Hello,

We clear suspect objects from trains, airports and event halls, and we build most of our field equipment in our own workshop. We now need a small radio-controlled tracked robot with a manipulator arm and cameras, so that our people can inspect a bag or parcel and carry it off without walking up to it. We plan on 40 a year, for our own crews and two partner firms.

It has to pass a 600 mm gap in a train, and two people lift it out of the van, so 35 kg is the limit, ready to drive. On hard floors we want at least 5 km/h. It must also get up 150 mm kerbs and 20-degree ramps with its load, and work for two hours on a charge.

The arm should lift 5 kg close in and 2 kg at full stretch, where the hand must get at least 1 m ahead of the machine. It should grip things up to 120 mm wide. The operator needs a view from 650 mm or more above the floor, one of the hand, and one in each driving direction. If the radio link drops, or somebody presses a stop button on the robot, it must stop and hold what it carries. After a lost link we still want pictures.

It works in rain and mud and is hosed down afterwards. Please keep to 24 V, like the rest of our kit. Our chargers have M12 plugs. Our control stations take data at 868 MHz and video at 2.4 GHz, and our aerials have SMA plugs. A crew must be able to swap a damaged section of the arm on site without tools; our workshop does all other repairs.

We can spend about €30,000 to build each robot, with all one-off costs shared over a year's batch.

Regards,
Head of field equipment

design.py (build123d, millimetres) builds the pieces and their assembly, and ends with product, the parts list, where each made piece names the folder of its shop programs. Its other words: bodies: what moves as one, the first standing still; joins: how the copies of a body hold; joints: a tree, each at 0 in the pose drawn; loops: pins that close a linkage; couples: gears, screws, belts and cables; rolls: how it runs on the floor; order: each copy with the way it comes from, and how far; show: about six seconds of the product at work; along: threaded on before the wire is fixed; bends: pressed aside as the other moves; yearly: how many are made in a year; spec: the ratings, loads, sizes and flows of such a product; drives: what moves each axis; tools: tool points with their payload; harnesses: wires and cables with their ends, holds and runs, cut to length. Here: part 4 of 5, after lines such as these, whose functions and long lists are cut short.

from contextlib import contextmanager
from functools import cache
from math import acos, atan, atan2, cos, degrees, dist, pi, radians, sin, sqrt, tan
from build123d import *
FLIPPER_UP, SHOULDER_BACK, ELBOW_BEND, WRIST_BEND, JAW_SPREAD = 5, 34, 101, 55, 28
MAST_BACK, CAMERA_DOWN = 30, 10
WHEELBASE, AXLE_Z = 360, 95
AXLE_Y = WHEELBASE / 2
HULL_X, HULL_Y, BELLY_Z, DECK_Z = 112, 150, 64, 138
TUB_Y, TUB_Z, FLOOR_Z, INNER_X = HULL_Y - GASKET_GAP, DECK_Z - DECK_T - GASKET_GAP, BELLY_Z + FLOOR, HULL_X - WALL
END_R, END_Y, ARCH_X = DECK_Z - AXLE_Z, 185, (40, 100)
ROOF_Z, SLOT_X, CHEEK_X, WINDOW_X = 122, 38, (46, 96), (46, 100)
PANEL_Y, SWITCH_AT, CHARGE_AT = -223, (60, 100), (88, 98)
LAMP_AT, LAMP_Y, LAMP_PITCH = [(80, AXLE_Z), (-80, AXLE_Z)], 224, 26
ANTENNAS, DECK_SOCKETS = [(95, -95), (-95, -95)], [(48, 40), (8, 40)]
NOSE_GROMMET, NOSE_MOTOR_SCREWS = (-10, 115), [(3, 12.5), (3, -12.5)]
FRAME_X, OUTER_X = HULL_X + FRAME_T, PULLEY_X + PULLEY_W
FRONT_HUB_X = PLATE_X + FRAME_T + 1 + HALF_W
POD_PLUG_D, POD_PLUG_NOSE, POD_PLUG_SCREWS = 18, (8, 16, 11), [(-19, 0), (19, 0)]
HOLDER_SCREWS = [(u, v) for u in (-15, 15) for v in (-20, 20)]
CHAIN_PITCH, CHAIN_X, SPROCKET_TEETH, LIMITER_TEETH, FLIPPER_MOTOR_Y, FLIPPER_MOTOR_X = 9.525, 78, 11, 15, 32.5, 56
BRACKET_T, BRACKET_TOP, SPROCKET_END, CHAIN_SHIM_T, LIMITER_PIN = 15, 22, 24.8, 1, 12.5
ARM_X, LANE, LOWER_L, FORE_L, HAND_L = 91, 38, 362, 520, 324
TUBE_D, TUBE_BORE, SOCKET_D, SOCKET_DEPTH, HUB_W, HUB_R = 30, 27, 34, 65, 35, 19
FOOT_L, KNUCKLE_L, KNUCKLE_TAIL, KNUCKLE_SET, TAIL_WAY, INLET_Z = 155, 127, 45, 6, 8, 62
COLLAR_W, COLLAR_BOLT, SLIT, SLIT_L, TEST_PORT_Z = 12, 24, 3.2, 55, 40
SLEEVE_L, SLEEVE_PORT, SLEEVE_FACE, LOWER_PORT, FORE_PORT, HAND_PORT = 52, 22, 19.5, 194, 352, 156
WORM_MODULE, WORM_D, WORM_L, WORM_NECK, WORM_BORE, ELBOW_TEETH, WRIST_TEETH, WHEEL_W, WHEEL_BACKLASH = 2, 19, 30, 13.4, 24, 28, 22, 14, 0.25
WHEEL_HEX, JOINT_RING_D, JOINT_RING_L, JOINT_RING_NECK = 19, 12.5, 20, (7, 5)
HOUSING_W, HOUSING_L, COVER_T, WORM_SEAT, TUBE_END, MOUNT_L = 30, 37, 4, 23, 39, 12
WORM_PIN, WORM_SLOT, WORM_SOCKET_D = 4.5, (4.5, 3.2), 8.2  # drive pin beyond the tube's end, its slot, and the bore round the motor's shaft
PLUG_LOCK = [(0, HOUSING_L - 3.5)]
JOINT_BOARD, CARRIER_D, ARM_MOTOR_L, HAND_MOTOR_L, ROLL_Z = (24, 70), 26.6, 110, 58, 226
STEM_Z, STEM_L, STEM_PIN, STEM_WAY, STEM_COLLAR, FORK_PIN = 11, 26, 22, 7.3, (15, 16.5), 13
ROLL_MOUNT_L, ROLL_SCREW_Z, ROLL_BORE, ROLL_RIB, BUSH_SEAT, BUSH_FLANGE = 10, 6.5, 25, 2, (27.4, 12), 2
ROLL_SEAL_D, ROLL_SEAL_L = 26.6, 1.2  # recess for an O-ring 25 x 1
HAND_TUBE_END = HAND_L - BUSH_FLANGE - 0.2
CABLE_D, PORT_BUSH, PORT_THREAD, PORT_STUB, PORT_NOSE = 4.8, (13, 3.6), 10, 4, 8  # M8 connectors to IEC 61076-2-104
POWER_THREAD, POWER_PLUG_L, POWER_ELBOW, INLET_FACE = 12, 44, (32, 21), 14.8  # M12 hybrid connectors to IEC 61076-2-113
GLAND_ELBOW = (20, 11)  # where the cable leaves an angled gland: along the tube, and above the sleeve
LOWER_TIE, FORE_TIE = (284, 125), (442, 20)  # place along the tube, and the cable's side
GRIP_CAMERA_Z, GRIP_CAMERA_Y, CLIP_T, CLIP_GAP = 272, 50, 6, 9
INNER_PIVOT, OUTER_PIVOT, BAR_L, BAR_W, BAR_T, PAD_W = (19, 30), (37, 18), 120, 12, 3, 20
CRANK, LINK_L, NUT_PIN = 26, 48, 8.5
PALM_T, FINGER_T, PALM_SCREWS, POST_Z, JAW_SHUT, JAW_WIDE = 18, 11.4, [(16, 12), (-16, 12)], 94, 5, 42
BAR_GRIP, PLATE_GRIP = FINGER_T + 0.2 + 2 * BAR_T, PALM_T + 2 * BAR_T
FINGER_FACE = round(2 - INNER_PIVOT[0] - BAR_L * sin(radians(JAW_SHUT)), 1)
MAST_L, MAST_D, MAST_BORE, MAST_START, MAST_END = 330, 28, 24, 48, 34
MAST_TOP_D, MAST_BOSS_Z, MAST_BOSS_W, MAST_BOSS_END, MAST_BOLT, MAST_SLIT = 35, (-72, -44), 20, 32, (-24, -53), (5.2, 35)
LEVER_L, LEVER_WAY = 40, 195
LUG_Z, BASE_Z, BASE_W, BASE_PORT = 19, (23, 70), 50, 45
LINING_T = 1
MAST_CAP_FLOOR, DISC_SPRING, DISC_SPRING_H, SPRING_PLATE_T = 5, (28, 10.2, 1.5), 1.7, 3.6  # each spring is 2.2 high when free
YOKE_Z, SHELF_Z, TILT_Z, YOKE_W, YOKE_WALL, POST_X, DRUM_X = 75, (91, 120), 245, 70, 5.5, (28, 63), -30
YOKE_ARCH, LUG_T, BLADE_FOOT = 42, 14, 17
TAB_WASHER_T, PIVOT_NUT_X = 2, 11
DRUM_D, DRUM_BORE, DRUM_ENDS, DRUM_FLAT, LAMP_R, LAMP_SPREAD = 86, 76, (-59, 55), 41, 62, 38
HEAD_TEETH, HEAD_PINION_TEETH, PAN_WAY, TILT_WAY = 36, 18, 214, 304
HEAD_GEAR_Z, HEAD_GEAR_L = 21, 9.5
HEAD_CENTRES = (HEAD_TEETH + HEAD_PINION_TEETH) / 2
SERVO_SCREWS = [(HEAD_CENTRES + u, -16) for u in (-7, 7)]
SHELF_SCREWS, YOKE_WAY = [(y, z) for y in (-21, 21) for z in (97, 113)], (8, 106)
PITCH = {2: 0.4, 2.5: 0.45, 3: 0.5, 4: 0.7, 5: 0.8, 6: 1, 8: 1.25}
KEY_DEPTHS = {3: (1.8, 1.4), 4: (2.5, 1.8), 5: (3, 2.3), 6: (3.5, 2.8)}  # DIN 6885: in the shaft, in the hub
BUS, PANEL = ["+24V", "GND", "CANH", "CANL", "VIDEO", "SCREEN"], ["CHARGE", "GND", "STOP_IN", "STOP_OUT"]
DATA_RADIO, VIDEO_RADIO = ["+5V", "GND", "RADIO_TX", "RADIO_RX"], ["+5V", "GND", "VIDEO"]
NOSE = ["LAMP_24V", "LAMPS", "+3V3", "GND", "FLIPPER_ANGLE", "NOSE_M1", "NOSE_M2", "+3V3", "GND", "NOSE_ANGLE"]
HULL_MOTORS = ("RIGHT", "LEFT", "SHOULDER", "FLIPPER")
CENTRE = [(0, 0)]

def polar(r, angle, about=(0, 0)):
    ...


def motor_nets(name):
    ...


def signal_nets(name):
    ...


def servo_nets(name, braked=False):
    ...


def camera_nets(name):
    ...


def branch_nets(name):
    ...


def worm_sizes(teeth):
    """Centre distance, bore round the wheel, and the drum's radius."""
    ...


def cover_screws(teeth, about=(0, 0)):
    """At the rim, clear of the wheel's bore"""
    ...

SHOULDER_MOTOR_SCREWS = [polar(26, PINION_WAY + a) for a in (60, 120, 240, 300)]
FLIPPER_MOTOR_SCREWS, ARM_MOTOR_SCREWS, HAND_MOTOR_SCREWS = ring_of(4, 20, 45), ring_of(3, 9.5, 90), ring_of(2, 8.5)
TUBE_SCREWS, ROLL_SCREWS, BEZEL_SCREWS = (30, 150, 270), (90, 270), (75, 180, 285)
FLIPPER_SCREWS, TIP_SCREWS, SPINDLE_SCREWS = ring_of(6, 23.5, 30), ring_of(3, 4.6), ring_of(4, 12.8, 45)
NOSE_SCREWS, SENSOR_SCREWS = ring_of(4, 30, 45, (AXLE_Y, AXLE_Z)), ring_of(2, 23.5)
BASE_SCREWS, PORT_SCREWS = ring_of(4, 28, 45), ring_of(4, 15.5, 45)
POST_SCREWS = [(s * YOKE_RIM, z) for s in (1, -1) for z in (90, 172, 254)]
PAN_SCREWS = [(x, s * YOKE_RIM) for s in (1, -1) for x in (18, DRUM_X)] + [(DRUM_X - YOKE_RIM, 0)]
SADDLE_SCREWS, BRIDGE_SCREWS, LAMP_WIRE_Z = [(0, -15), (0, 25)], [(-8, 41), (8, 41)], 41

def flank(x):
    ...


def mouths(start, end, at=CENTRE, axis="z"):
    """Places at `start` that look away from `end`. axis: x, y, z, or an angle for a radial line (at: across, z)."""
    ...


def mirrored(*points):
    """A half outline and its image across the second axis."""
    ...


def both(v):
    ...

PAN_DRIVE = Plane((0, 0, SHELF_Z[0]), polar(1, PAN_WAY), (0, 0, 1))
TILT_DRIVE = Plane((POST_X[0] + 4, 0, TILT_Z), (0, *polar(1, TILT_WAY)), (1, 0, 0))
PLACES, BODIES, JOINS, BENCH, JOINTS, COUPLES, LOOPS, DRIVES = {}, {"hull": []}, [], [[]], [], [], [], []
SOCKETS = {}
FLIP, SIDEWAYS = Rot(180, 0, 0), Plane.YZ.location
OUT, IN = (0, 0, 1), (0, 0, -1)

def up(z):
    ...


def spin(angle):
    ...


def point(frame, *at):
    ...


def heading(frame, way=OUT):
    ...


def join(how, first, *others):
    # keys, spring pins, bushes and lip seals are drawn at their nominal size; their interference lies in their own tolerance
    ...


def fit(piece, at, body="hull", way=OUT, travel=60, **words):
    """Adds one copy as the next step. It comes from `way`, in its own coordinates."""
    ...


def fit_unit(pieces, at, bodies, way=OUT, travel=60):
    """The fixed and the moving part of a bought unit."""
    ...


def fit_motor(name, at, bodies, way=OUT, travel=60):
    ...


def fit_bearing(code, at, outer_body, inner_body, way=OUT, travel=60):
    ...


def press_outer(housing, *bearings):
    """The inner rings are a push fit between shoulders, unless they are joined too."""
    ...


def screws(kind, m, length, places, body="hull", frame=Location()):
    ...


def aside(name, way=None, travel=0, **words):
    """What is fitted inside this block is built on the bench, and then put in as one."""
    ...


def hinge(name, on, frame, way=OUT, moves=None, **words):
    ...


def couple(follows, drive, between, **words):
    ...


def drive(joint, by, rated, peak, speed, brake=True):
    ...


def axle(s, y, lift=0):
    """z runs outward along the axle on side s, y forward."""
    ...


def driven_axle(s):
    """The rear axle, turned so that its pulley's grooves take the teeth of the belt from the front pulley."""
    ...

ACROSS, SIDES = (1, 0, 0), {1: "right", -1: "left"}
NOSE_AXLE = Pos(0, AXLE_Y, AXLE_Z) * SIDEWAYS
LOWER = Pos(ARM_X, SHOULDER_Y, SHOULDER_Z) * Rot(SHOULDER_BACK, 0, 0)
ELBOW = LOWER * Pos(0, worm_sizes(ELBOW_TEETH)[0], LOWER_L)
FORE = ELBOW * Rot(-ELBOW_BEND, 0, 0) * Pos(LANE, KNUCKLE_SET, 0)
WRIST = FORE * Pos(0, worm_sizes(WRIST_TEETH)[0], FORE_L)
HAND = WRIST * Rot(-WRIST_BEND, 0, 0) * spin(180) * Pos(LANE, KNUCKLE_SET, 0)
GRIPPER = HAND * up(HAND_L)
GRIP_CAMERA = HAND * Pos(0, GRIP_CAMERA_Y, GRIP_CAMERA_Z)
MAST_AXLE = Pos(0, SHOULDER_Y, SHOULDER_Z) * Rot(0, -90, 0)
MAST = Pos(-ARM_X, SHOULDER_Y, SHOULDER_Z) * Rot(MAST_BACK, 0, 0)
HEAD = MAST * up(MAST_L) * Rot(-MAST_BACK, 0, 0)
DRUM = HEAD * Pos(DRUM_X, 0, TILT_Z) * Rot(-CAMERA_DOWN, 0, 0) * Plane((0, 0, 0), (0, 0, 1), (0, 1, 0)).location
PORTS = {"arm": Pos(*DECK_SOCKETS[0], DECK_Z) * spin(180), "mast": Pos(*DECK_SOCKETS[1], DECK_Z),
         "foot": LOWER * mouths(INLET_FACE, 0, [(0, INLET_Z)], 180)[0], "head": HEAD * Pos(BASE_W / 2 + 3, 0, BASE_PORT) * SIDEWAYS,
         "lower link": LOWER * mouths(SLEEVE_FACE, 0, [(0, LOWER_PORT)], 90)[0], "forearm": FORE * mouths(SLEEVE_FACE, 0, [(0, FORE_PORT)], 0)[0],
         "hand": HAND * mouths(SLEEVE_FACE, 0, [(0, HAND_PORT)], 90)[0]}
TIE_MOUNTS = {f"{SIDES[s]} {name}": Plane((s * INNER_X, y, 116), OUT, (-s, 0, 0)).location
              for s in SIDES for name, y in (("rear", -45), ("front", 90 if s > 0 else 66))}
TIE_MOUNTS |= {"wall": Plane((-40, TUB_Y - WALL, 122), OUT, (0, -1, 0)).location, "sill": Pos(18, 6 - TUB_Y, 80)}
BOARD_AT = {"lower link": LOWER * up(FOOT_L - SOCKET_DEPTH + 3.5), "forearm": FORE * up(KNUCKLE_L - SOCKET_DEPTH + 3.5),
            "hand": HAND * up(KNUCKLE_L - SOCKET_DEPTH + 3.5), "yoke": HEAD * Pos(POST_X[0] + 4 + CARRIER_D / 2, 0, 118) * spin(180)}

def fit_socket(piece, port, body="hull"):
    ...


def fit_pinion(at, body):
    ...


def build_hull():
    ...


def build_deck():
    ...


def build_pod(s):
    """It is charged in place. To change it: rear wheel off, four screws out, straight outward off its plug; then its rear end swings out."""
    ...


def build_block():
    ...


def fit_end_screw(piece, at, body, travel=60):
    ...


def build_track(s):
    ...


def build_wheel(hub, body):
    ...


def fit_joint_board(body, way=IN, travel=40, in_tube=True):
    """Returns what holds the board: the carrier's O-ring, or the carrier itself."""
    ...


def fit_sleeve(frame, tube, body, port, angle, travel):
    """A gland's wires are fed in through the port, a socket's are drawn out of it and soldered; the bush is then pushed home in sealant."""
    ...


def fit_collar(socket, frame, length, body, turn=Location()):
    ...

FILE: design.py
def build_worm_link(joint, frame, length, body, piece, port, port_way, teeth, out, bend, next_body):
    """A tube with its motor and board, and the worm joint at its far end."""
    name, rotor, centres = joint.title(), f"{joint} worm", worm_sizes(teeth)[0]
    at, face = frame * up(length), frame * up(length - TUBE_END - MOUNT_L)
    worm_at = at * spin(90 - (90 + bend) * teeth)
    axis = at * Pos(0, centres, 0) * mouths(0, -out, axis="x")[0]
    output = at * Pos(0, centres, 0) * Rot(-bend, 0, 0) * Plane((0, 0, 0), OUT, (out, 0, 0)).location
    motor = fit_motor("Arm motor", face, (body, rotor))
    PLACES["Arm motor shaft"][-1] = worm_at * up(-TUBE_END - MOUNT_L)
    fit("Motor mount", face, body)
    screws("Cap", 2.5, 10, mouths(6, 0, ARM_MOTOR_SCREWS), body, face)
    fit("Worm spacer", worm_at * up(-TUBE_END), body)
    with aside(rotor, heading(at), 40):
        worm = fit("Worm", worm_at, rotor)
        join("press", worm, fit_bearing("7901", at * FLIP * up(WORM_SEAT), body, rotor)[1])
    join("press", motor[1], fit("Spring pin 3x12", worm_at * mouths(6, 0, [(0, WORM_PIN - TUBE_END)], "x")[0] * up(-12), rotor))
    tube = fit(piece, frame, body, IN, length - 60)
    fit_sleeve(frame, tube, body, port, port_way, 350)
    # a throated wheel can't go in beside its worm: the housing is closed first, and is screwed on over the worm
    with aside(f"{joint} gear", heading(at), 95, lead=pi * WORM_MODULE, at=point(at)):
        housing = fit(f"{name} housing", at, body)
        press_outer(housing, fit_bearing("6903", axis * up(8), body, next_body, IN))
        with aside(f"{joint} wheel", heading(axis, IN), 90):
            shaft = fit("Joint shaft", output, next_body)
            wheel = fit(f"{name} wheel", output, next_body, IN)
            join("glue", shaft, wheel)  # retaining compound takes up the play
        back = axis * FLIP
        with aside(f"{joint} cover", heading(back), 30):
            cover = fit(f"{name} cover", back * up(HOUSING_W / 2), body)
            press_outer(cover, fit_bearing("6903", back * up(8), body, next_body, IN))
        screws("Cap", 2, 6, mouths(HOUSING_W / 2 + 2, 0, cover_screws(teeth)), body, back)
        join("press", housing, fit("Seal 17x25x3", axis * up(HOUSING_W / 2 + 0.2), body))
        # the bus crosses the joint by a slip ring, so no cable twists; the rubber cap closes the cover and holds the ring's rotor still
        case, neck = fit_unit(("Joint ring", "Joint ring rotor"), output * up(-HOUSING_W / 2), (next_body, body), IN)
        join("glue", shaft, case)  # bedded in sealant
        join("press", fit("Sealing cap", back * up(HOUSING_W / 2 + 0.5), body), cover, neck)
    screws("Button", 4, 10, [mouths(TUBE_D / 2 + 2.5, 0, [(0, -TUBE_END - MOUNT_L / 2)], a)[0] for a in TUBE_SCREWS], body, at)
    join("glue", worm, fit_bearing("7901", at * up(WORM_SEAT), body, rotor)[1])  # slid on with retaining compound, so no force goes through the other bearing
    fit("Worm plug", at * up(WORM_SEAT + 6), body)
    screws("Set", 3, 3, mouths(-(WORM_BORE + 1) / 2 - 2.99, 0, PLUG_LOCK, "y"), body, at)
    join("press", shaft, fit("Key 5x28", output * Pos(5.5, 0, LANE), next_body, ACROSS, 10))
    join("press", tube, fit_joint_board(body, travel=90))  # plugged at the tube's mouth, and then pushed in
    hinge(rotor, body, at)
    couple(rotor, joint, [worm, wheel], ratio=teeth)
    return motor, tube


def fit_knuckle(frame, body):
    with aside(f"knuckle of {body}", heading(frame, ACROSS), 50):
        knuckle = fit("Knuckle", frame, body)
        fit("Gland", frame * Pos(0, TAIL_WAY, -KNUCKLE_TAIL) * FLIP, body)
        fit_collar(knuckle, frame, KNUCKLE_L, body)
        screws("Button", 3, 4, [mouths(SOCKET_D / 2, 0, [(0, TEST_PORT_Z)], a)[0] for a in (0, 180)], body, frame)
    screws("Cap", 5, 14, mouths(0.6 - KNUCKLE_SET - HUB_R, 0, axis="y"), body, frame)
    return knuckle


def jaw_points(spread):
    """Crank pin on the outer bar, and the pin in the nut."""
    crank = polar(CRANK, 90 - spread, OUTER_PIVOT)
    return crank, (NUT_PIN, crank[1] + sqrt(LINK_L ** 2 - (crank[0] - NUT_PIN) ** 2))


def fit_pin(piece, middle, grip, body, cheeks):
    join("press", fit(piece, middle * up(grip / 2), body), *cheeks)
    fit("E-clip", middle * up(-grip / 2 - 0.85) * spin(270), body, (-1, 0, 0), 7)


def build_gripper(motor):
    flat, lean = GRIPPER * Plane.XZ.location, 90 - JAW_SPREAD
    crank, nut_pin = jaw_points(JAW_SPREAD)
    screws("Cap", 2, 6, mouths(5, 0, HAND_MOTOR_SCREWS), "gripper", GRIPPER)
    nut = fit("Grip nut", GRIPPER * up(nut_pin[1]), "jaws")
    fit("Spindle post", flat * Pos(0, POST_Z), "gripper", (0, 1, 0))
    JOINTS.append({"name": "jaws", "type": "slide", "on": "gripper", "moves": "jaws", "at": point(GRIPPER, 0, 0, nut_pin[1]), "axis": heading(GRIPPER),
                   "range": [round(jaw_points(a)[1][1] - nut_pin[1], 1) for a in (JAW_WIDE, JAW_SHUT + 0.1)]})
    hinge("grip spindle", "gripper", GRIPPER)
    couple("grip spindle", "jaws", [motor[1], nut], ratio=-360 / PITCH[6])
    drive("jaws", motor, 600, 900, 8)
    halves = {"left": flat, "right": flat * Rot(0, 180, 0)}
    for side, half in halves.items():
        inner, outer, finger, link = (f"{side} {name}" for name in ("inner bar", "outer bar", "finger", "link"))
        ends = {inner: polar(BAR_L, lean, INNER_PIVOT), outer: polar(BAR_L, lean, OUTER_PIVOT)}
        with aside(f"{side} jaw", heading(half, ACROSS), 60):
            at = half * Pos(*ends[inner])
            join("glue", fit("Finger", at, finger), fit("Finger pad", at * mouths(FINGER_FACE, 0, [(32, 0)], "x")[0], finger))
            fit("Drive link", half * Pos(*crank) * spin(degrees(atan2(nut_pin[1] - crank[1], nut_pin[0] - crank[0]))), link)
            for body, piece, pivot, pins in ((inner, "Inner bar", INNER_PIVOT, [ends[inner]]), (outer, "Outer bar", OUTER_PIVOT, [crank, ends[outer]])):
                bars = [fit(piece, half * Pos(*pivot) * spin(lean) * face * up(FINGER_T / 2 + 0.1), body) for face in (Location(), FLIP)]
                for pin in pins:
                    fit_pin("Bar pin", half * Pos(*pin) * (FLIP if side == "left" else Location()), BAR_GRIP, body, bars)
                hinge(body, "gripper", half * Pos(*pivot))
        join("press", nut, fit("Dowel 4x16", half * Pos(*nut_pin, -8), "jaws"))  # shut in by the plates
        hinge(finger, inner, half * Pos(*ends[inner]))
        hinge(link, "jaws", half * Pos(*nut_pin))
        LOOPS.extend({"between": [body, outer], "at": point(half, *pin, 0), "axis": heading(half)} for body, pin in ((finger, ends[outer]), (link, crank)))
    plates = [fit("Gripper plate", half * up(PALM_T / 2), "gripper") for half in halves.values()]
    for half in halves.values():
        screws("Button", 4, 10, mouths(PALM_T / 2 + BAR_T, 0, PALM_SCREWS), "gripper", half)
        screws("Button", 3, 8, mouths(PALM_T / 2 + BAR_T, 0, [(0, POST_Z)]), "gripper", half)
    for pivot in mirrored(INNER_PIVOT, OUTER_PIVOT):
        fit_pin("Plate pin", halves["right"] * Pos(*pivot), PLATE_GRIP, "gripper", plates)


def build_hand():
    """Gripper and roll drive make one cartridge, which two screws hold in the tube."""
    face = HAND * up(ROLL_Z)
    motor = fit_motor("Roll motor", face, ("hand", "gripper"))
    fit("Roll mount", face, "hand")
    screws("Cap", 2, 6, mouths(3, 0, HAND_MOTOR_SCREWS), "hand", face)
    join("press", motor[1], fit("Spring pin 2.5x10", face * mouths(5, 0, [(0, FORK_PIN)], "x")[0] * up(-10), "gripper"))
    with aside("roll stem", heading(HAND), 30):
        stem = fit("Roll stem", face * up(STEM_Z), "gripper")
        join("press", stem, fit("Small grommet", face * Pos(0, STEM_WAY, STEM_Z + STEM_L - 9), "gripper"))
        stator, rotor = fit_unit(("Slip ring", "Slip ring rotor"), face * up(STEM_Z + STEM_COLLAR[0] - 10), ("hand", "gripper"), IN)
        join("glue", stem, rotor)
        join("glue", fit("Roll sleeve", face, "hand"), stator)  # a dab of silicone, from the open end
    grip_motor = fit_motor("Grip motor", GRIPPER * up(2), ("gripper", "grip spindle"))  # wired in the open, before the body goes over it
    with aside("gripper body", heading(HAND), 190):
        body = fit("Gripper body", GRIPPER, "gripper")
        with aside("roll bush", heading(HAND, IN), 90):
            bush = fit("Roll bush", HAND * up(HAND_TUBE_END), "hand")
            join("press", bush, fit("O-ring 25x1", HAND * up(HAND_TUBE_END + BUSH_FLANGE - ROLL_SEAL_L / 2), "hand", travel=10))
    join("press", fit("Spring pin 2.5x24", face * mouths(12, 0, [(0, STEM_Z + STEM_PIN)], "x")[0] * up(-24), "gripper"), stem, body)
    build_gripper(grip_motor)
    ring = fit_joint_board("hand")
    with aside("hand tube", heading(HAND, IN), 280):
        tube = fit("Hand tube", HAND, "hand")
        with aside("grip camera", heading(HAND), 80):
            fit("Grip camera", GRIP_CAMERA, "hand")
            fit("Camera gland", GRIP_CAMERA * up(-24) * FLIP, "hand")
            clips = [HAND * up(GRIP_CAMERA_Z) * turn * up(CLIP_GAP / 2) for turn in (Location(), Rot(0, 180, 0))]
            for at in clips:
                join("clamp", fit("Camera clip", at, "hand"), tube)
                screws("Button", 3, 10, mouths(CLIP_T, 0, [(0, 21)]), "hand", at)
        for at in clips:
            screws("Cap", 3, 12, mouths(6, 0, [(-21.5, CLIP_T / 2)], "x"), "hand", at)
    join("press", tube, ring, bush)
    screws("Button", 3, 8, [mouths(TUBE_D / 2, 0, [(0, ROLL_Z + ROLL_SCREW_Z)], a)[0] for a in ROLL_SCREWS], "hand", HAND)
    fit_sleeve(HAND, tube, "hand", HAND_PORT, 90, 150)
    drive("gripper roll", motor, 3.4, 5, 60, brake=False)
    return tube


def build_arm():
    hinge("elbow", "lower link", ELBOW, ACROSS, "forearm", range=[ELBOW_BEND - 170, ELBOW_BEND + 130])
    hinge("wrist", "forearm", WRIST, ACROSS, "hand", range=[WRIST_BEND - 125, WRIST_BEND + 100])
    hinge("gripper roll", "hand", GRIPPER, moves="gripper")
    with aside("arm foot", ACROSS, 60):
        foot = fit("Arm foot", LOWER, "lower link")
        fit_socket("Power socket", "foot", "lower link")
        fit_collar(foot, LOWER, FOOT_L, "lower link", Rot(0, 180, 0))
    fit_end_screw("Foot cap", LOWER * mouths(HUB_W / 2, 0, axis="x")[0], "lower link")
    with aside("lower link", heading(LOWER), 90):
        motor, tube = build_worm_link("elbow", LOWER, LOWER_L, "lower link", "Lower tube", LOWER_PORT, 90, ELBOW_TEETH, 1, ELBOW_BEND, "forearm")
    join("clamp", foot, tube)
    drive("elbow", motor, 60, 75, 9)  # 6 N m, 7.5 at the peak, through 28:1 at 36%
    knuckle = fit_knuckle(FORE, "forearm")
    with aside("forearm", heading(FORE), 90):
        motor, tube = build_worm_link("wrist", FORE, FORE_L, "forearm", "Fore tube", FORE_PORT, 0, WRIST_TEETH, -1, WRIST_BEND, "hand")
    join("clamp", knuckle, tube)
    drive("wrist", motor, 47, 58, 11)
    knuckle = fit_knuckle(HAND, "hand")
    with aside("hand", heading(HAND), 90):
        join("clamp", knuckle, build_hand())


def fit_spindle(at, body):
    fit("Head spindle", at, body)
    screws("Flat", 3, 8, mouths(4, 0, SPINDLE_SCREWS), body, at)


def fit_head_housing(piece, joint, frame, spindle_body):
    """Slides a housing with its bearings on the spindle, then adds the gear pair and gearmotor."""
    rotor, motor_at, ratio = f"{joint} pinion", frame * Pos(HEAD_CENTRES, 0, 10), HEAD_TEETH / HEAD_PINION_TEETH
    spindle, gear_at = f"Head spindle-{len(PLACES['Head spindle'])}", PLACES["Head spindle"][-1] * up(HEAD_GEAR_Z)
    x, y, _ = heading(frame.inverse() * gear_at, ACROSS)
    shaft_at = motor_at * spin(-ratio * (degrees(atan2(y, x)) % (360 / HEAD_TEETH)))
    with aside(f"{joint} housing", heading(frame), 40):
        housing = fit(piece, HEAD, "yoke")
        press_outer(housing, *[fit_bearing("6802", frame * up(z), "yoke", spindle_body, way) for z, way in ((-5, OUT), (-16, IN))])
    join("press", spindle, fit("Key 3x8", gear_at * Pos(7.5 - KEY_DEPTHS[3][0], 0, 4.5), spindle_body, path=[heading(gear_at, (3, 0, 0)), heading(gear_at, (0, 0, 40))]))
    gear = fit("Head gear", gear_at, spindle_body)
    fit("Circlip", gear_at * up(HEAD_GEAR_L), spindle_body, in_place="opened")
    with aside(f"{joint} motor", heading(frame), 50):
        motor = fit_motor("Head motor", motor_at, ("yoke", rotor))
        PLACES["Head motor shaft"][-1] = shaft_at
        pinion = fit_pinion(shaft_at * up(-9.3), rotor)
    screws("Cap", 2.5, 12, mouths(17, 0, SERVO_SCREWS), "yoke", frame)
    hinge(rotor, "yoke", motor_at)
    couple(rotor, joint, [pinion, gear], ratio=ratio if joint == "pan" else -ratio)
    drive(joint, motor, 1.2, 2, 45)
    return housing


def build_mast_camera():
    drum = fit("Head drum", DRUM, "drum")
    bridge = fit("Lamp bridge", DRUM, "drum", ACROSS)
    screws("Cap", 3, 10, mouths(48, 0, BRIDGE_SCREWS, "x"), "drum", DRUM)
    for a in both(LAMP_SPREAD):
        at = DRUM * spin(a) * Pos(LAMP_R, 0, LAMP_WIRE_Z + 13)
        barrel = fit("Lamp barrel", at, "drum")
        join("press", fit("Long grommet", DRUM * mouths(DRUM_BORE / 2 - 0.2, 0, [(0, LAMP_WIRE_Z)], a)[0], "drum", IN, 20), drum, bridge, barrel)
        join("glue", barrel, bridge, fit("Lamp module", at, "drum"))
    fit("Camera saddle", DRUM, "drum", travel=110)
    fit("Zoom camera", DRUM, "drum", travel=110)
    screws("Button", 3, 25, mouths(-DRUM_D / 2, 0, SADDLE_SCREWS, "x"), "drum", DRUM)
    join("glue", fit("Head bezel", DRUM * up(DRUM_ENDS[1]), "drum"), fit("Window", DRUM * up(DRUM_ENDS[1] + 3.5), "drum"))
    screws("Button", 2.5, 8, [mouths(DRUM_D / 2, 0, [(0, DRUM_ENDS[1] - 3.5)], a)[0] for a in BEZEL_SCREWS], "drum", DRUM)
    join("glue", drum, fit("Drum cap", DRUM * up(DRUM_ENDS[0]) * FLIP, "drum"))
    fit_spindle(DRUM * mouths(DRUM_FLAT, 0, axis="y")[0], "drum")


def build_mast():
    top_at = MAST * up(MAST_L)
    hinge("mast", "hull", MAST, ACROSS, range=[-MAST_BACK - 75, 75 - MAST_BACK], holds_by=["Mast lining-1", "Mast foot-1"])
    hinge("head", "mast", HEAD, ACROSS, range=[MAST_BACK - 90, MAST_BACK + 90], holds_by=["Friction disc-1", "Head lug-1"])
    hinge("pan", "head", HEAD * up(YOKE_Z), moves="yoke", range=[-180, 180])
    hinge("tilt", "yoke", DRUM, (0, 1, 0), "drum", range=[CAMERA_DOWN - 90, CAMERA_DOWN + 90])
    with aside("mast", (-1, 0, 0), 60):
        foot, tube = fit("Mast foot", MAST, "mast"), fit("Mast tube", MAST * up(MAST_START), "mast")
        join("glue", foot, tube)
        top = fit("Mast top", top_at, "mast")
        join("clamp", top, tube)
        join("glue", top, fit("Friction disc", top_at * SIDEWAYS * up(-LINING_T), "mast", IN))
        screws("Cap", 5, 20, mouths(-MAST_BOSS_W / 2, 0, [MAST_BOLT], "y"), "mast", top_at)
    cap_at = MAST_AXLE * up(ARM_X + HUB_W / 2 + LINING_T)
    with aside("mast cap", (-1, 0, 0), 30):
        join("glue", fit("Mast cap", cap_at), fit("Mast lining", cap_at * up(-LINING_T), way=IN))
    # two disc springs in series, squeezed by 1, press with 2.6 kN: the hinge holds 26 N m, and 0.1 of wear takes 9% of that
    plate_at = cap_at * up(MAST_CAP_FLOOR + 2 * DISC_SPRING_H)
    fit("Disc spring", cap_at * up(MAST_CAP_FLOOR))
    fit("Disc spring", plate_at * FLIP, way=IN)
    fit("Spring plate", plate_at)
    screws("Flat", 6, 25, [up(SPRING_PLATE_T)], frame=plate_at)
    with aside("head", OUT, 60):
        fit("Pan base", HEAD, "head")
        fit("Socket plate", PORTS["head"] * up(-3), "head")
        screws("Button", 2.5, 8, mouths(0, -1, PORT_SCREWS), "head", PORTS["head"])
        fit_socket("Socket", "head", "head")
        fit_spindle(HEAD * up(BASE_Z[1]), "head")
        fit_head_housing("Pan plate", "pan", HEAD * PAN_DRIVE.location, "head")
        with aside("yoke", OUT, 50):
            build_mast_camera()
            post = fit_head_housing("Post", "tilt", HEAD * TILT_DRIVE.location, "drum")
            fit("Shelf", HEAD, "yoke", IN)
            screws("Flat", 3, 10, mouths(POST_X[0] + 4, 0, SHELF_SCREWS, "x"), "yoke", HEAD)
            join("glue", post, fit_joint_board("yoke", (-1, 0, 0), 50, in_tube=False))  # bedded in silicone
        screws("Button", 2.5, 8, mouths(SHELF_Z[0] - 3, SHELF_Z[0], PAN_SCREWS), "yoke", HEAD)
        fit("Post cover", HEAD * flank(POST_X[1]).location, "yoke")
        screws("Button", 2.5, 8, mouths(POST_X[1] + 2, 0, POST_SCREWS, "x"), "yoke", HEAD)
        fit("Head lug", HEAD, "head", IN)
        screws("Cap", 3, 10, mouths(LUG_Z, BASE_Z[0], BASE_SCREWS), "head", HEAD)
    fit("Pivot nut", top_at * SIDEWAYS * up(PIVOT_NUT_X) * spin(90), "mast", travel=12)
    fit("Tab washer", top_at * SIDEWAYS * up(-LUG_T - TAB_WASHER_T), "mast", IN)
    fit("Clamp lever", top_at * mouths(-LUG_T - TAB_WASHER_T, 0, axis="x")[0] * spin(LEVER_WAY), "mast")


build_hull()
build_deck()
build_block()
build_arm()
build_mast()
for s in SIDES:
    build_track(s)
    build_pod(s)
WHEELS = [build_wheel(at, f"{side} {name}") for s, side in SIDES.items()
          for at, name in ((driven_axle(s) * up(OUTER_X), "drive"), (axle(s, AXLE_Y, FLIPPER_UP) * spin(90) * up(FRONT_HUB_X), "front wheel"))]
for x, y in ANTENNAS:
    fit("Antenna", Pos(x, y, DECK_Z))
STRAPS = {body: frame * up(z) * spin(side) for body, frame, (z, side) in (("lower link", LOWER, LOWER_TIE), ("forearm", FORE, FORE_TIE))}
for (body, at), tube in zip(STRAPS.items(), ("Lower tube-1", "Fore tube-1")):
    join("tie", fit("Cable band", at, body, in_place="wound"), tube)

PLUGS = {port: fit(piece, PORTS[port] * up(2), body, travel=12) for port, piece, body in (
    ("arm", "Angled power plug", "hull"), ("foot", "Power plug", "lower link"), ("mast", "Straight plug", "hull"), ("head", "Straight plug", "head"),
    ("hand", "Angled plug", "hand"))}


# ---------------------------------------------------------------- wiring
# Rails
#   VBAT     two 6S packs, 21.6 V (25.2 full), each by its plug, a 20 A blade fuse and a pair of P-FETs whose diodes point away from the pack.
#            A comparator turns a pack's FETs on, so that it can take braking current, unless it lies 0.09 V below the other: at most 6 A pass
#            between the packs, and none with the stop pressed. The tail's socket, fused 3 A, feeds a buck-boost charging regulator on the
#            drive board's underside, 7.5 above the tub's floor. It draws 2.5 A at most, gives 25.2 V at most, switches off once its current
#            has fallen to 0.7 A, and charges each pack through a diode of its own
#   STOP_OUT VBAT behind the stop button, fused 2 A. It feeds the hull's brakes and the relay's coil, enables the bridges and the link's switch,
#            and charges +24V through 33 ohm. Pressing the button closes every brake and stops every drive, whatever relay or controller do
#   +24V     VBAT behind relay K1 (70 A DC), which closes once the rail is charged and opens after the bridges are off; clamped by a suppressor
#            Each motor's bridge has a blade fuse: 20 A for traction (AWG12, XT60), 7.5 A for shoulder and flippers (AWG18, VH)
#            If the radio link is lost, the controller pulls ENABLE down and stops the joint boards over the bus: the bridges go off and the
#            brakes close. LINK has its own switch and stays on, with the radios and cameras
#   LINK     +24V to the control board, fused 10 A; from there ARM_24V by a 7.5 A blade fuse, MAST_24V, 1.5 A, and NOSE_24V, REAR_24V and
#            LAMP_24V, each by a resettable fuse of 0.2 A
#            The arm takes 5 A with all four drives at their rating, 6.7 A with all at their peak; its plugs bear 12 A, its slip rings 8.
#            The grip camera takes its supply from the 0.5 A fuse of joint board 3
#   +5V      1 A on the drive board for the encoders; 2 A on the control board for the radios and the video stage
#   +3V3     on every board, for controller, CAN and angle sensors
# Loads                             driver or input                           harness
#   traction, 8.3 A, 22 at the peak drive board, 2 x BTN8982 each, J3 and J4  Right motor, Left motor
#   shoulder, flippers, 3 A         drive board, 2 x BTN8982 each, J5 and J6  Shoulder motor, Flipper motor
#   their brakes and encoders       drive board, Q6 to Q9, J7 to J10          ... signals
#   stop button, charge socket      drive board, J11                          Tail panel
#   nose motor, flipper angle       control board, DRV8870 and ADC, J8        Nose
#   nose lamps                      control board, Q1, J8 and J9              Nose, Right lamp
#   nose and rear camera            control board, video stage, J5 and J4     Nose camera, Rear camera
#   elbow, wrist 1.7 A, and brakes  joint boards 1, 2: J3, limited to 2.2 A   Elbow motor, Wrist motor; fed by Shoulder loop, Elbow feed and loop
#   roll 0.33 A; grip 1 A           joint board 3: J3 to 0.5 A; J4 to 1.5 A   Roll motor, Slip ring, Grip motor; fed by Wrist feed and loop
#   tilt and pan, 0.13 A            joint board 4: J3 and J4, to 0.22 A       Tilt motor, Pan motor; fed by Mast loop and Pan twist
#   grip and zoom camera, lamps     far ends of the arm's and the mast's bus  Camera loop, Tilt twist, ... spot
# The bus cable has two cores of 0.5 mm2 (0.25 to mast and grip camera), a twisted pair for CAN and a 75 ohm micro coax:
# it meets ground at the camera only, and ends at a difference amplifier. Inside the housings the two go on as a twisted pair

HARNESSES, WORLD = [], Location()
SIGNAL_WIRES = [("AWG26 PTFE white", 0.05), ("AWG26 PTFE blue", 0.05), ("AWG26 PTFE yellow", 0.02), ("AWG26 PTFE green", 0.02)]
ARM_AMPS, MAST_AMPS = {"foot": 5, "lower link": 3.2, "forearm": 1.4, "hand": 0.1}, 0.7  # what goes on beyond each port
HULL_OPEN = "@left axle"
# Free lengths, stretch by stretch. Foot, Elbow loop and Wrist loop reach 50 out of their sockets, to be plugged before the tube goes in.
# The feeds and motor leads of elbow and wrist reach their tube's mouth, to be plugged before the board goes in
LENGTHS = {"Right battery": [100], "Left battery": [100], "Right motor": [65], "Left motor": [65], "Right signals": [95], "Left signals": [95],
           "Shoulder motor": [140, 63], "Shoulder signals": [160, 60], "Flipper motor": [100], "Flipper signals": [160], "Link": [80],
           "Arm feed": [180], "Mast feed": [180], "Data radio": [110], "Video radio": [110], "Rear camera": [105], "Tail panel": [130, 60, 65, 37],
           "Right lamp": [115, 138, 195], "Nose": [120, 114, 98, 122, 26, 34], "Nose camera": [145, 114, 130, 150],
           "Shoulder loop": [325], "Foot": [145], "Elbow motor": [125], "Wrist motor": [315], "Roll motor": [52, 85, 85],
           "Elbow feed": [122, 80, 9, 135], "Wrist feed": [117, 79, 9, 325], "Elbow loop": [235, 38, 180], "Wrist loop": [240, 38, 180],
           "Slip ring": [165], "Grip motor": [60], "Camera loop": [70, 13], "Mast loop": [500],
           "Pan twist": [135], "Tilt twist": [200], "Tilt motor": [65], "Pan motor": [175], "Left spot": [55], "Right spot": [55]}


def fine_wires(count, amps=0.1, size="AWG28 PTFE"):
    return [(f"{size} {colour}", amps) for colour in ("red", "black", "yellow", "green", "orange", "violet", "brown", "grey")[:count]]


def power_wires(size, amps):
    return [(f"{size} red", amps), (f"{size} black", amps)]


def bus_wires(amps, size="AWG20 PTFE"):
    return power_wires(size, amps) + SIGNAL_WIRES


def header(board, ref, **words):
    return {"board": board, "ref": ref, **words}


def wire_end(copy, frame, at, out, by="lead", **words):
    return {"on": copy, "by": by, "at": point(frame, *at), "out": heading(frame, out), **words}


def tied(mount, lift):
    at = TIE_MOUNTS[mount]
    return {"tie": f"Tie mount-{1 + list(TIE_MOUNTS).index(mount)}", "at": point(at, 0, 0, 3.6 + lift), "along": heading(at, (0, 1, 0))}


def taped(stops, x, lift):
    """Cloth tape round the flipper motor, for a run that crosses it."""
    return "tape" in stops and {"tape": {"by": "tape", "on": "Flipper motor-1", "at": [x, FLIPPER_MOTOR_Y, AXLE_Z + 21 + lift], "along": [0, 1, 0]}}


def socket_end(port):
    """The M12 sockets come with their leads; the M8 ones are soldered."""
    how = {"by": "lead", "pitch": 1.5} if SOCKETS[port].startswith("Power") else {"by": "solder", "pitch": 1.2}
    return wire_end(SOCKETS[port], PORTS[port], (0, 0, -PORT_STUB), IN, **how)


def plug_end(port):
    piece = PLUGS[port].split("-")[0]
    reach, height = {"Angled power plug": POWER_ELBOW, "Power plug": (0, POWER_PLUG_L), "Angled plug": (20, 13), "Straight plug": (0, 30)}[piece]
    how = {"by": "M12 6", "amps": 12} if SOCKETS[port].startswith("Power") else {"by": "M8 6"}
    return wire_end(SOCKETS[port], PORTS[port], (0, reach, height + 2), (0, 1, 0) if reach else OUT, drawn=PLUGS[port], **how)


def way(frame, *points):
    return [point(frame, *p) for p in points]


def coiled(frame, r, zs, turns, start=0):
    """Spare length, laid in turns along a bore."""
    count = round(4 * turns)
    return way(frame, *[(*polar(r, start + 90 * n), zs[0] + (zs[1] - zs[0]) * n / count) for n in range(count + 1)])


def strapped(strap, body, tube_d):
    return {"by": strap, "at": point(STRAPS[body], (tube_d + CABLE_D) / 2, 0, 0), "along": heading(STRAPS[body])}


def harness(name, after, ends, runs, holds=None, cover=None, **conductors):
    """runs: ends, holds and points in turn; each stretch takes its length from LENGTHS."""
    lengths = iter(LENGTHS.get(name, []))
    runs = [[item for stop in run[:-1] for item in ([stop, next(lengths, 0)] if isinstance(stop, str) else [list(stop)])] + run[-1:] for run in runs]
    if cover:
        runs[-1] = {"via": runs[-1], "cover": cover}
    HARNESSES.append({"name": name, "ends": ends, "holds": holds or {}, "runs": runs, **conductors, **({"after": after} if after else {})})


def wires(a, b, nets, sizes, first=1):
    return [[net, f"{a}.{first + k}", f"{b}.{k + 1}", *size] for k, (net, size) in enumerate(zip(nets, sizes))]


def loom(name, after, a, b, nets, sizes, stops=(), holds=None, cover=None):
    harness(name, after, {"a": a, "b": b}, [["a", *stops, "b"]], holds, cover, wires=wires("a", "b", nets, sizes))


def bus_cable(name, after, a, b, amps, stops, holds=None, tail=None, supply="0.5 mm2"):
    """tail: the points and the end that the cores go on to, where the jacket ends at b."""
    sizes = [(size.split()[-1], supply if k < 2 else "0.14 mm2", load) for k, (size, load) in enumerate(bus_wires(amps))]
    cores = [[net, str(k), str(k), f"{colour} {area}", load] for k, (net, (colour, area, load)) in enumerate(zip(BUS, sizes), 1)]
    ends, runs = {"a": a, "b": b}, [["a", *stops, "b"]]
    if tail:
        ends["c"] = tail[-1]
        runs.append(["b", *tail[:-1], "c"])
    harness(name, after, ends, runs, holds, tail and "twisted", cables=[{"kind": "6x0.14 screened hybrid robot cable", "d": CABLE_D, "from": "a", "to": "b", "cores": cores}],
            wires=wires("b", "c", BUS, [(f"{area} PTFE {colour}", load) for colour, area, load in sizes]) if tail else [])


def wire_hull():
    power, control = "Drive board-1", "Control board-1"
    for k, (s, side) in enumerate(SIDES.items(), 1):
        loom(f"{side.title()} battery", HULL_OPEN, header(power, f"J{k}"), wire_end(f"Battery plug-{k}", WORLD, (s * (INNER_X - 5), 0, AXLE_Z), (-s, 0, 0), pitch=5),
             ["GND", f"PACK{k}"], power_wires("AWG12 silicone", 15)[::-1], [(s * 46, -2, 122), (s * 64, -1, 104), (s * 85, 0, AXLE_Z)])
    motors = [("Traction motor-1", OUT, [(78, -30, 113), (62, -38, 126)], [(78, -50, 115), (58, -62, 124), (38, -76, 108)]),
              ("Traction motor-2", OUT, [(-78, -30, 113), (-62, -38, 126)], [(-78, -50, 115), (-58, -62, 124), (-38, -76, 108)]),
              ("Shoulder motor-1", (0, -1, 0), [(-67, 79.9, 122), (-51, 60, 120), "tape", (-10, 4, 124), (38, -16, 126)],
               [(-78, 79.9, 122), (-63, 56, 119), "tape", (-16, -14, 120), (16, -68, 112)]),
              ("Flipper motor-1", OUT, [(-72, FLIPPER_MOTOR_Y, 113), (-66, 18, 127), (-50, -14, 124)],
               [(-62, FLIPPER_MOTOR_Y, 113), (-50, 20, 126), (-24, -20, 126), (-19, -70, 108)])]
    for k, (name, (motor, out, heavy, light)) in enumerate(zip(HULL_MOTORS, motors)):
        loom(f"{name.title()} motor", HULL_OPEN, header(power, f"J{3 + k}", keyed="length and sleeve marker"), wire_end(motor, WORLD, heavy[0], out), motor_nets(name),
             power_wires("AWG12 silicone", 13) if k < 2 else power_wires("AWG18 silicone", 3), heavy[:0:-1], taped(heavy, -38, 2.5))
        loom(f"{name.title()} signals", HULL_OPEN, header(power, f"J{7 + k}", keyed="length and sleeve marker"), wire_end(motor, WORLD, light[0], out), signal_nets(name),
             fine_wires(6, 0.25, "AWG26 PTFE"), light[:0:-1], taped(light, -49, 1.5), "twisted")
    loom("Link", HULL_OPEN, header(power, "J12", keyed="wired one to one, fits either way"), header(control, "J1"), ["LINK>+24V", *BUS[1:4]],
         power_wires("AWG16 silicone", 6.3) + [("AWG22 PTFE white", 0.05), ("AWG22 PTFE blue", 0.05)], [(0, -72, 112), (0, -83, 124), (0, -94, 112)])
    for port, ref, (x, y), sizes in zip(("arm", "mast"), ("J2", "J3"), DECK_SOCKETS, (bus_wires(ARM_AMPS["foot"]), bus_wires(MAST_AMPS, "AWG26 PTFE"))):
        loom(f"{port.title()} feed", HULL_OPEN, header(control, ref, keyed="sleeve marker"), socket_end(port), branch_nets(port.upper()), sizes,
             [(0.7 * x, -82, 118), (0.7 * x, -30, 130), (x, y - 20, 125)], cover="twisted")
    for piece, ref, s, nets in (("Data radio", "J6", 1, DATA_RADIO), ("Video radio", "J7", -1, VIDEO_RADIO)):
        loom(piece, HULL_OPEN, header(control, ref), wire_end(f"{piece}-1", WORLD, (s * 62, -105, 130), (-s, 0, 0)), nets, fine_wires(len(nets), 0.8, "AWG26 PTFE"),
             [(s * 28, -128, 108), (s * 24, -110, 124)])
    loom("Rear camera", HULL_OPEN, header(control, "J4", keyed="length"), wire_end("Drive camera-1", WORLD, (0, -END_Y - 33, AXLE_Z), (0, 1, 0)), camera_nets("REAR"),
         fine_wires(3), [(0, -145, 100)], cover="twisted")
    harness("Tail panel", HULL_OPEN, {"a": header(power, "J11"), "charge": wire_end("Charge socket-1", WORLD, (CHARGE_AT[0], PANEL_Y + 6, CHARGE_AT[1]), (0, 1, 0)),
                                      "stop": wire_end("Stop switch-1", WORLD, (SWITCH_AT[0], PANEL_Y + 7, SWITCH_AT[1]), (0, 1, 0))},
            [["a", (-22, -80, 112), (0, -120, 108), "sill", "fork"], ["fork", (60, -207, 92), (80, -209, 96), "charge"], ["fork", (50, -208, 99), "stop"]],
            {"sill": tied("sill", 1.2), "fork": {"at": [34, -195, 92], "along": [0.7, -0.7, 0]}},
            wires=wires("a", "charge", PANEL[:2], power_wires("AWG22 PTFE", 3)) + wires("a", "stop", PANEL[2:], fine_wires(4, size="AWG26 PTFE")[2:], 3))
    lamps = [wire_end(f"Nose lamp-{k}", WORLD, (x, LAMP_Y - 4, z), (0, -1, 0), "JST SH 2", row=ACROSS) for k, (x, z) in enumerate(LAMP_AT, 1)]
    loom("Right lamp", HULL_OPEN, header(control, "J9"), lamps[0], NOSE[:2], fine_wires(2),
         [(54, -100, 116), (85, -80, 120), "rear", "front", (100, 108, 110), (100, 108, 82), (100, 126, 82), (98, 130, 108), (93, 150, 116), (93, 186, 117), (92, 208, 104)],
         {"rear": tied("right rear", 0.8), "front": tied("right front", 0.8)})
    harness("Nose", HULL_OPEN, {"a": header(control, "J8"), "lamp": lamps[1], "angle": wire_end("Angle sensor-1", WORLD, (8 - CHEEK_X[1], AXLE_Y - 6, AXLE_Z + 15.5), ACROSS),
                                "motor": wire_end("Nose motor-1", WORLD, (-72, AXLE_Y - HEAD_CENTRES + 7.5, AXLE_Z + 2.8), (0, 0.8, 0.6))},
            [["a", (-48, -90, 116), (-85, -78, 120), "rear", "front", (-99, 102, 127), (-92, 140, 112), "cheek"],
             ["cheek", (-76, 185, 115), (-62, 204, 104), (-64, 202, 82), (-82, 202, 84), "lamp"], ["cheek", "angle"], ["cheek", (-76, 166, 110), "motor"]],
            {"rear": tied("left rear", 1.5), "front": tied("left front", 1.5), "cheek": {"at": [-84, 152, 114], "along": [0, 1, 0]}},
            wires=wires("a", "lamp", NOSE[:2], fine_wires(2)) + wires("a", "angle", NOSE[2:5], fine_wires(3), 3) + wires("a", "motor", NOSE[5:], fine_wires(5), 6))
    # the sleeved lead is potted into the camera: no contact lies outside the hull
    loom("Nose camera", HULL_OPEN, header(control, "J5", keyed="length", fitted_in_place=True), wire_end("Drive camera-2", NOSE_AXLE, (20, 13.7, -4), (-1, 0, 0)),
         camera_nets("NOSE"), fine_wires(3),
         [(-24, -94, 112), (-50, -94, 123), (-82, -76, 122), "rear", "front", (-94, 102, 127), (-90, 130, 119), "wall", (-22, 134, 127), (0, 132, 128), (2, 132, 118), (-8, 134, 115),
          *[(NOSE_GROMMET[0], TUB_Y + v, NOSE_GROMMET[1]) for v in (-7, 2)], (-8, 175, 116)],
         {"rear": tied("left rear", 4.2), "front": tied("left front", 4.2), "wall": tied("wall", 1.1)}, "sleeve")


def wire_arm():
    servo = power_wires("AWG24 PTFE", 1.7) + fine_wires(8)[2:]
    bus_cable("Shoulder loop", None, plug_end("arm"), plug_end("foot"), ARM_AMPS["foot"], [(38, -12, 158), (-5, -24, 165), (-38, 20, 180), (-18, 72, 200)])
    loom("Foot", "Arm foot-1", socket_end("foot"), header("Joint board-1", "J1", fitted_in_place=True), BUS, bus_wires(ARM_AMPS["foot"]),
         way(LOWER, (3, -3, 58), (8, 1, 48)) + coiled(LOWER, 8.5, (42, 54), 1, 90) + way(LOWER, (-5, 6, 67)))
    for k, (name, body, frame, length, next_body, next_frame, lead_in, rise) in enumerate((
            ("Elbow", "lower link", LOWER, LOWER_L, "forearm", FORE, (-50, 37.5), -32),
            ("Wrist", "forearm", FORE, FORE_L, "hand", HAND, (50, 30), 32)), 1):
        board, after, port, ring = f"Joint board-{k}", f"@board of {body}", PORTS[body], PLACES["Joint ring"][k - 1]
        rear, (reach, height) = length - TUBE_END - MOUNT_L - ARM_MOTOR_L, GLAND_ELBOW
        loom(f"{name} motor", after, header(board, "J3", after=board), wire_end(f"Arm motor-{k}", frame, (-3, -3, rear), IN), servo_nets("A", braked=True), servo,
             coiled(BOARD_AT[body], 10, (77, 87), 1.25, 90), cover="twisted")
        gland = {"by": SOCKETS[body], "at": point(port, 0, reach - 4, height), "along": heading(frame)}
        stripped = {"by": "strip", "body": body, "at": point(port, 0, 7, height), "along": heading(frame, IN)}
        bus_cable(f"{name} feed", after, wire_end(f"Joint ring rotor-{k}", ring, (0, 0, -JOINT_RING_NECK[1]), IN, "mould"), stripped, ARM_AMPS[body],
                  [*way(frame, (*lead_in, length - 32)), "band", "gland"], {"band": strapped(f"Cable band-{k}", body, TUBE_D), "gland": gland},
                  [*way(port, (0, -1, 4), (0, 0, -8)), *coiled(port * up(-SLEEVE_FACE) * Rot(90, 0, 0), 9, (4, 12), 1.25, 0), header(board, "J2", fitted_in_place=True, after=board)])
        loop = way(next_frame, (20, -KNUCKLE_SET, 0), (45, rise / 2 - KNUCKLE_SET, -12), (48, 0.8 * rise, -48), (26, 0.5 * rise + TAIL_WAY, -84), (3, TAIL_WAY, -72))
        gland = {"by": f"Gland-{k}", "at": point(next_frame, 0, TAIL_WAY, -KNUCKLE_TAIL - 3), "along": heading(next_frame)}
        stripped = {"by": "strip", "body": next_body, "at": point(next_frame, 0, TAIL_WAY, -10), "along": heading(next_frame)}
        bus_cable(f"{name} loop", f"@knuckle of {next_body}", wire_end(f"Joint ring-{k}", ring, (0, 0, JOINT_RING_L), OUT, "mould"), stripped, ARM_AMPS[body],
                  [*loop, "gland"], {"gland": gland}, [*coiled(next_frame, 9.5, (24, 46), 2, 135), header(f"Joint board-{k + 1}", "J1", fitted_in_place=True)])
    slack = way(PORTS["hand"], (-8, -14, -16), (0, -11, -10), (9, -7, -18), (5, -2, -28), (-1, 0, -22))
    sizes = bus_wires(ARM_AMPS["hand"], "AWG26 PTFE")
    harness("Roll motor", "@board of hand", {"a": header("Joint board-3", "J3", fitted_in_place=True), "bus": header("Joint board-3", "J2", fitted_in_place=True),
                                             "outlet": socket_end("hand"), "motor": wire_end("Roll motor-1", HAND, (-3, 2, ROLL_Z - HAND_MOTOR_L), IN)},
            [["a", "motor"], ["a", *slack, "outlet"], ["bus", *slack, "outlet"]], cover="twisted",
            wires=wires("a", "motor", servo_nets("A"), servo) + [["BRAKE_24V>+24V", "a.7", "outlet.1", *sizes[0]]] + wires("bus", "outlet", BUS, sizes)[1:])
    notch = polar(10.8, 225)
    loom("Slip ring", "@board of hand", header("Joint board-3", "J4", fitted_in_place=True),
         wire_end("Slip ring-1", HAND, (*notch, ROLL_Z + STEM_Z + STEM_COLLAR[0] - 10), IN, row=heading(HAND, (1, -1, 0))), motor_nets("B"), power_wires("AWG26 PTFE", 1),
         way(HAND, (-3, 8.5, 105), (-9, 3, 125), (-9, 0, 145), (*polar(12.2, 225), ROLL_Z - HAND_MOTOR_L - 4), (*polar(12.2, 225), ROLL_Z - 4)))
    loom("Grip motor", "Grip motor-1", wire_end("Slip ring rotor-1", HAND, (0, STEM_WAY, ROLL_Z + STEM_Z + STEM_COLLAR[0]), OUT),
         wire_end("Grip motor-1", GRIPPER, (0, 4, 6 - HAND_MOTOR_L), IN, "solder"), motor_nets("B"), power_wires("AWG26 PTFE", 1),
         way(HAND, (0, STEM_WAY, ROLL_Z + STEM_Z + STEM_L)) + coiled(HAND * up(ROLL_Z + STEM_Z + STEM_L), 8, (2.5, 3.5), 0.5, 180))
    bus_cable("Camera loop", None, plug_end("hand") | {"fitted_in_place": True}, wire_end("Grip camera-1", GRIP_CAMERA, (0, 0, -17), IN), ARM_AMPS["hand"], ["gland"],
              {"gland": {"by": "Camera gland-1", "at": point(GRIP_CAMERA, 0, 0, -30), "along": heading(HAND)}}, supply="0.25 mm2")


def wire_head():
    board, after, sizes = "Joint board-4", "@yoke", bus_wires(MAST_AMPS, "AWG26 PTFE")
    bus_cable("Mast loop", None, plug_end("mast"), plug_end("head"), MAST_AMPS, [(14, 42, 260), (36, 28, 380), (52, -6, 476), (26, -36, 508)], supply="0.25 mm2")
    loom("Pan twist", after, socket_end("head"), header(board, "J1", fitted_in_place=True), BUS, sizes,
         way(HEAD, (4, 0, 50), (0, 0, 68), (0, 0, 100), (10, 3, 110), (POST_X[0], YOKE_WAY[0] - 2, YOKE_WAY[1] - 1)))
    loom("Tilt twist", after, header(board, "J2", fitted_in_place=True), wire_end("Zoom camera-1", DRUM, (0, 12, -30), IN), BUS, sizes,
         way(HEAD, (42, 18, 203), (48, 27, 222), (54, 20, 243), (52, 4, TILT_Z), (40, 0, TILT_Z), (10, 0, TILT_Z)) + way(DRUM, (0, 28, -14), (0, 24, -40)))
    lead = ((HEAD_CENTRES - 7.5, -34, 18), (-1, 0, 0))
    loom("Tilt motor", after, header(board, "J3"), wire_end("Head motor-2", HEAD * TILT_DRIVE.location, *lead), servo_nets("A"), fine_wires(6),
         way(HEAD, (38, -12, 198), (38, -22, 216)))
    loom("Pan motor", after, header(board, "J4"), wire_end("Head motor-1", HEAD * PAN_DRIVE.location, *lead), servo_nets("B"), fine_wires(6),
         way(HEAD, (45, -12, 157), (45, -20, 140), (44, -12, 106), (POST_X[0], YOKE_WAY[0] + 3, YOKE_WAY[1] + 2), (5, 20, 109)))
    for k, a in enumerate(both(LAMP_SPREAD), 1):
        frame = DRUM * spin(a)
        loom(f"{('Left', 'Right')[k - 1]} spot", "Zoom camera-1", wire_end("Zoom camera-1", DRUM, (22, a / 2.5, 28), ACROSS, "solder"),
             wire_end(f"Lamp module-{k}", frame, (LAMP_R, 0, LAMP_WIRE_Z + 13), IN), ["SPOT", "GND"], fine_wires(2), way(frame, (35, 0, LAMP_WIRE_Z), (52, 0, LAMP_WIRE_Z)))


wire_hull()
wire_arm()
wire_head()


# ---------------------------------------------------------------- pieces

ALU, HARD_ALU, SHEET_ALU, ACETAL = "aluminium 6061-T6", "aluminium 7075-T6", "aluminium 5052-H32", "acetal (POM)"
STAINLESS, PIN_STEEL, STEEL, BRONZE = "stainless steel 303", "stainless steel 420", "alloy steel 42CrMo4", "phosphor bronze"
GREEN, BLACK, BRIGHT, PLASTIC, RUBBER = "#4b534b paint", "#1b1c20 anodised aluminium", "aluminium", "black plastic", "black rubber"

MADE = {
    (ALU, GREEN): ["Tub", "Nose", "Tail"],
    (HARD_ALU, GREEN): ["Shoulder block"],
    (SHEET_ALU, GREEN): ["Deck", "Fore deck", "Hatch", "Web plate"],
    (ALU, BLACK): ["Camera bezel", "Track frame", "Axle holder", "Pulley hub", "Front hub", "Foot cap", "Clamp ring", "Pulley flange",
                   "Lower tube", "Fore tube", "Hand tube", "Elbow housing", "Wrist housing", "Elbow cover", "Wrist cover", "Worm plug", "Camera clip", "Socket bush",
                   "Mast foot", "Mast tube", "Mast top", "Head lug", "Pan base", "Socket plate", "Pan plate", "Shelf", "Post", "Post cover",
                   "Head drum", "Drum cap", "Head bezel", "Lamp bridge", "Lamp barrel"],
    (HARD_ALU, BLACK): ["Rear hub", "Flipper frame", "Arm foot", "Knuckle", "Collar", "Gripper body", "Gripper plate", "Inner bar", "Outer bar", "Finger", "Head spindle",
                        "Tip hub", "Tip flange", "Tab washer", "Mast cap"],
    (ALU, BRIGHT): ["Deck beam", "Short spacer", "Motor bracket", "Worm spacer", "Motor mount", "Roll mount", "Bearing spacer"],
    (ALU, "#80858c anodised aluminium"): ["Bead ring", "Tip pulley"],
    (HARD_ALU, BRIGHT): ["Gearcase", "Flipper hub", "Drive link"],
    (STAINLESS, "stainless steel"): ["Rear axle", "End washer", "Shoulder ring", "Roll stem", "Spring plate"],
    (PIN_STEEL, "stainless steel"): ["Plate pin", "Bar pin"],
    ("case-hardening steel 16MnCr5", "blackened steel"): ["Shoulder pinion", "Shoulder idler", "Shoulder shaft"],
    (STEEL, "blackened steel"): ["Worm", "Joint shaft", "Idler axle"],
    (HARD_ALU, "#55534c hard anodised aluminium"): ["Flipper shaft", "Mast stub", "Long spacer", "Seal sleeve"],
    (ALU, "#2a2a2a hard anodised aluminium"): ["Track rail"],
    (BRONZE, "bronze"): ["Grip nut", "Spindle post", "Roll bush", "Roll sleeve"],
    ("brass C360", "brass"): ["Head gear", "Head pinion"],
    (ACETAL, PLASTIC): ["Camera gear", "Main pulley", "Flipper pulley"],
    ("PA6", PLASTIC): ["Rim"],
    ("HDPE", PLASTIC): ["Flipper skid"],
    ("PA12", PLASTIC): ["Battery case", "Camera drum", "Plug sleeve", "Board carrier", "Camera saddle"],
    ("silicone", RUBBER): ["Deck gasket", "Hatch gasket", "Nose gasket", "Tail gasket", "Radio gasket"],
    ("foam", RUBBER): ["Socket gasket"],  # closed-cell EPDM
    ("rubber NR", RUBBER): ["Tyre", "Finger pad"],
    ("FR4", "green plastic"): ["Drive board", "Control board", "Joint board"],
}


def threads(d, start, end, at=CENTRE, axis="z", pitch=None, male=False):
    return [{"male": male, "d": d, "pitch": pitch or PITCH[d], "from": point(mouth), "to": point(mouth, 0, 0, -abs(end - start))}
            for mouth in mouths(start, end, at, axis)]


def bought(name, grams, finish="steel", material="steel", **words):
    return {"bought": name, "grams": grams, "finish": finish, "material": material, **words}


def gearmotor_parts(piece, name, grams, shaft_grams, tapped_holes=(), shaft_threads=()):
    return {piece: bought(name, grams, "dark grey paint", threads=list(tapped_holes)), piece + " shaft": bought(name, shaft_grams, threads=list(shaft_threads))}


BELT = {"finish": "#cfd6cc plastic", "material": "TPU"}
PLUG_NUT, CONTACTS = threads(PORT_NOSE, 0, 7, pitch=1), "M8, 6 contacts of 1.5 A, IP67"
POWER_NUT, POWER_CONTACTS = threads(POWER_THREAD, 0, 9, pitch=1), "M12 hybrid, Y-coded, 2 contacts of 12 A and 4 for signals, IP67"
JOINT_RING = "sealed capsule slip ring 12.4 x 20, 12 gold ways of 2 A, four to each supply pole, with a bus cable moulded to each end"
BOUGHT = {
    **gearmotor_parts("Traction motor", "right-angle bevel-planetary gear motor 42 mm, 24 V 200 W, 33:1, hollow output, with encoder and spring-applied brake",
                      1250, 70, threads(4, 0, -10, HOLDER_SCREWS)),
    **gearmotor_parts("Flipper motor", "planetary gear motor 52 mm, 24 V 60 W, 468:1, 45 N m, 60 N m for seconds, with encoder and spring-applied brake",
                      1280, 40, threads(4, 0, -9.6, FLIPPER_MOTOR_SCREWS), threads(4, SPROCKET_END, SPROCKET_END - 10)),
    **gearmotor_parts("Shoulder motor", "planetary gear motor 62 mm, flat motor 24 V 60 W, 1296:1, 60 N m, 75 N m for seconds, hollow hexagon output, with brake and multi-turn absolute encoder",
                      1650, 60, threads(5, 0, -12, SHOULDER_MOTOR_SCREWS)),
    **gearmotor_parts("Arm motor", "planetary gear motor 26 mm, 24 V 40 W, 231:1, 6 N m, with spring-applied brake and multi-turn absolute encoder",
                      320, 12, threads(2.5, 0, -6, ARM_MOTOR_SCREWS)),
    **gearmotor_parts("Roll motor", "planetary gear motor 22 mm, 24 V 8 W, 690:1, 3.4 N m, with absolute encoder", 115, 6, threads(2, 0, -4.8, HAND_MOTOR_SCREWS)),
    **gearmotor_parts("Grip motor", "spindle gear motor 22 mm, 24 V 20 W, 19:1, with sealed thrust bearing and lead screw M6", 105, 22,
                      threads(2, 0, -4.8, HAND_MOTOR_SCREWS), threads(6, 20, POST_Z - 7.5, male=True)),
    **gearmotor_parts("Head motor", "self-locking worm gear motor, 24 V 3 W, 15 rpm, 0.65 N m, with multi-turn absolute encoder", 55, 3),
    **gearmotor_parts("Nose motor", "planetary gear motor 16 mm, 24 V 2 W, 15 rpm, 0.33 N m, with stand-off flange and angle sensor", 40, 3, threads(3, -40, -30, NOSE_MOTOR_SCREWS)),
    "Angle sensor": bought("hollow-shaft magnetic angle sensor, bore 20, 3.3 V", 18, PLASTIC, "PA6", threads=threads(3, 0, 6, SENSOR_SCREWS)),
    "Angle sensor rotor": bought("hollow-shaft magnetic angle sensor, bore 20, 3.3 V", 8),
    "Slip ring": bought("through-bore slip ring 10 x 25, 2 ways of 2 A", 6, PLASTIC, "PA6"),
    "Slip ring rotor": bought("through-bore slip ring 10 x 25, 2 ways of 2 A", 5, "brass", "brass"),
    "Joint ring": bought(JOINT_RING, 6, BRIGHT, "aluminium"),
    "Joint ring rotor": bought(JOINT_RING, 2, PLASTIC, "PA6"),
    # a throat takes a worm hob fed radially, so the wheels come from a gear maker
    **{piece: bought(f"throated worm wheel, module {WORM_MODULE}, {teeth} teeth, for a single-start worm of {WORM_D}, CuSn12Ni, hexagon bore {WHEEL_HEX}", grams, "bronze", "bronze")
       for piece, teeth, grams in (("Elbow wheel", ELBOW_TEETH, 275), ("Wrist wheel", WRIST_TEETH, 157))},
    "Sprocket": bought("sprocket 06B-1, 11 teeth, C45 hardened, bore 12 with keyway, hub ground to 21.95", 60),
    "Sprocket washer": bought("washer 4.3 x 16 x 1.5", 2),
    "Torque limiter": bought("multi-plate friction torque limiter, set to 66 N m, with sprocket 06B-1, 15 teeth, bore 20", 380),
    "Chain": bought("roller chain 06B-1, 44 links", 170),
    "Chain shim": bought("peelable laminated steel shim 48 x 10 x 2", 4),
    "Strut shim": bought("peelable laminated steel shim 20 x 5 x 2", 1),
    "Mesh shim": bought("peelable laminated steel shim 65 x 60 x 1, cut to outline", 8),
    "Disc spring": bought("disc spring DIN 2093 28 x 10.2 x 1.5, free height 2.2, zinc flake", 6.3),
    "Main belt": bought("toothed belt 32 T10 / 1100, polyurethane with steel cords, fabric-faced teeth and 30 welded cleats", 190, **BELT),
    "Flipper belt": bought("toothed belt 25 T10 / 660, polyurethane with steel cords and 33 low ribs on its back", 82, **BELT),
    "Tyre foam": bought("closed-cell foam tyre insert 175 x 127 x 70, 50 kg/m3", 38, "grey plastic", "foam"),
    "Battery": bought("potted lithium-ion battery pack 6S2P, 21.6 V 7 Ah, with protection board, its thermistor, and a sunk socket of 30 A", 680, "blue plastic", "PC"),
    "Battery plug": bought("sealed blind-mate panel plug, 2 poles of 30 A, IP67, with gasket and leads", 18, PLASTIC, "PA6", threads=threads(3, 0, -5, POD_PLUG_SCREWS)),
    "Drive camera": bought("sealed colour camera 40 mm with LED ring and potted lead, 24 V 2 W", 35, PLASTIC, "aluminium"),
    "Grip camera": bought("sealed bullet camera 48 mm with LED ring, 24 V 2 W", 130, "black paint", "aluminium",
                          threads=threads(3, *both(CLIP_GAP / 2), [(0, 21 - GRIP_CAMERA_Y)]) + threads(8, -24, -17, pitch=1)),
    "Zoom camera": bought("22x zoom block camera with infrared ring, CAN control and lamp output, 24 V 5 W", 230, PLASTIC, "aluminium", threads=threads(3, -22, -15, SADDLE_SCREWS, "x")),
    "Window": bought("toughened glass disc 73 x 3", 31, "clear", "glass"),
    "Lamp module": bought("sealed LED spot module 28 mm, 24 V 2 W", 12, "chrome", "aluminium"),
    "Nose lamp": bought("sealed oval LED lamp with base gasket, 24 V 1 W", 8, PLASTIC, "aluminium"),
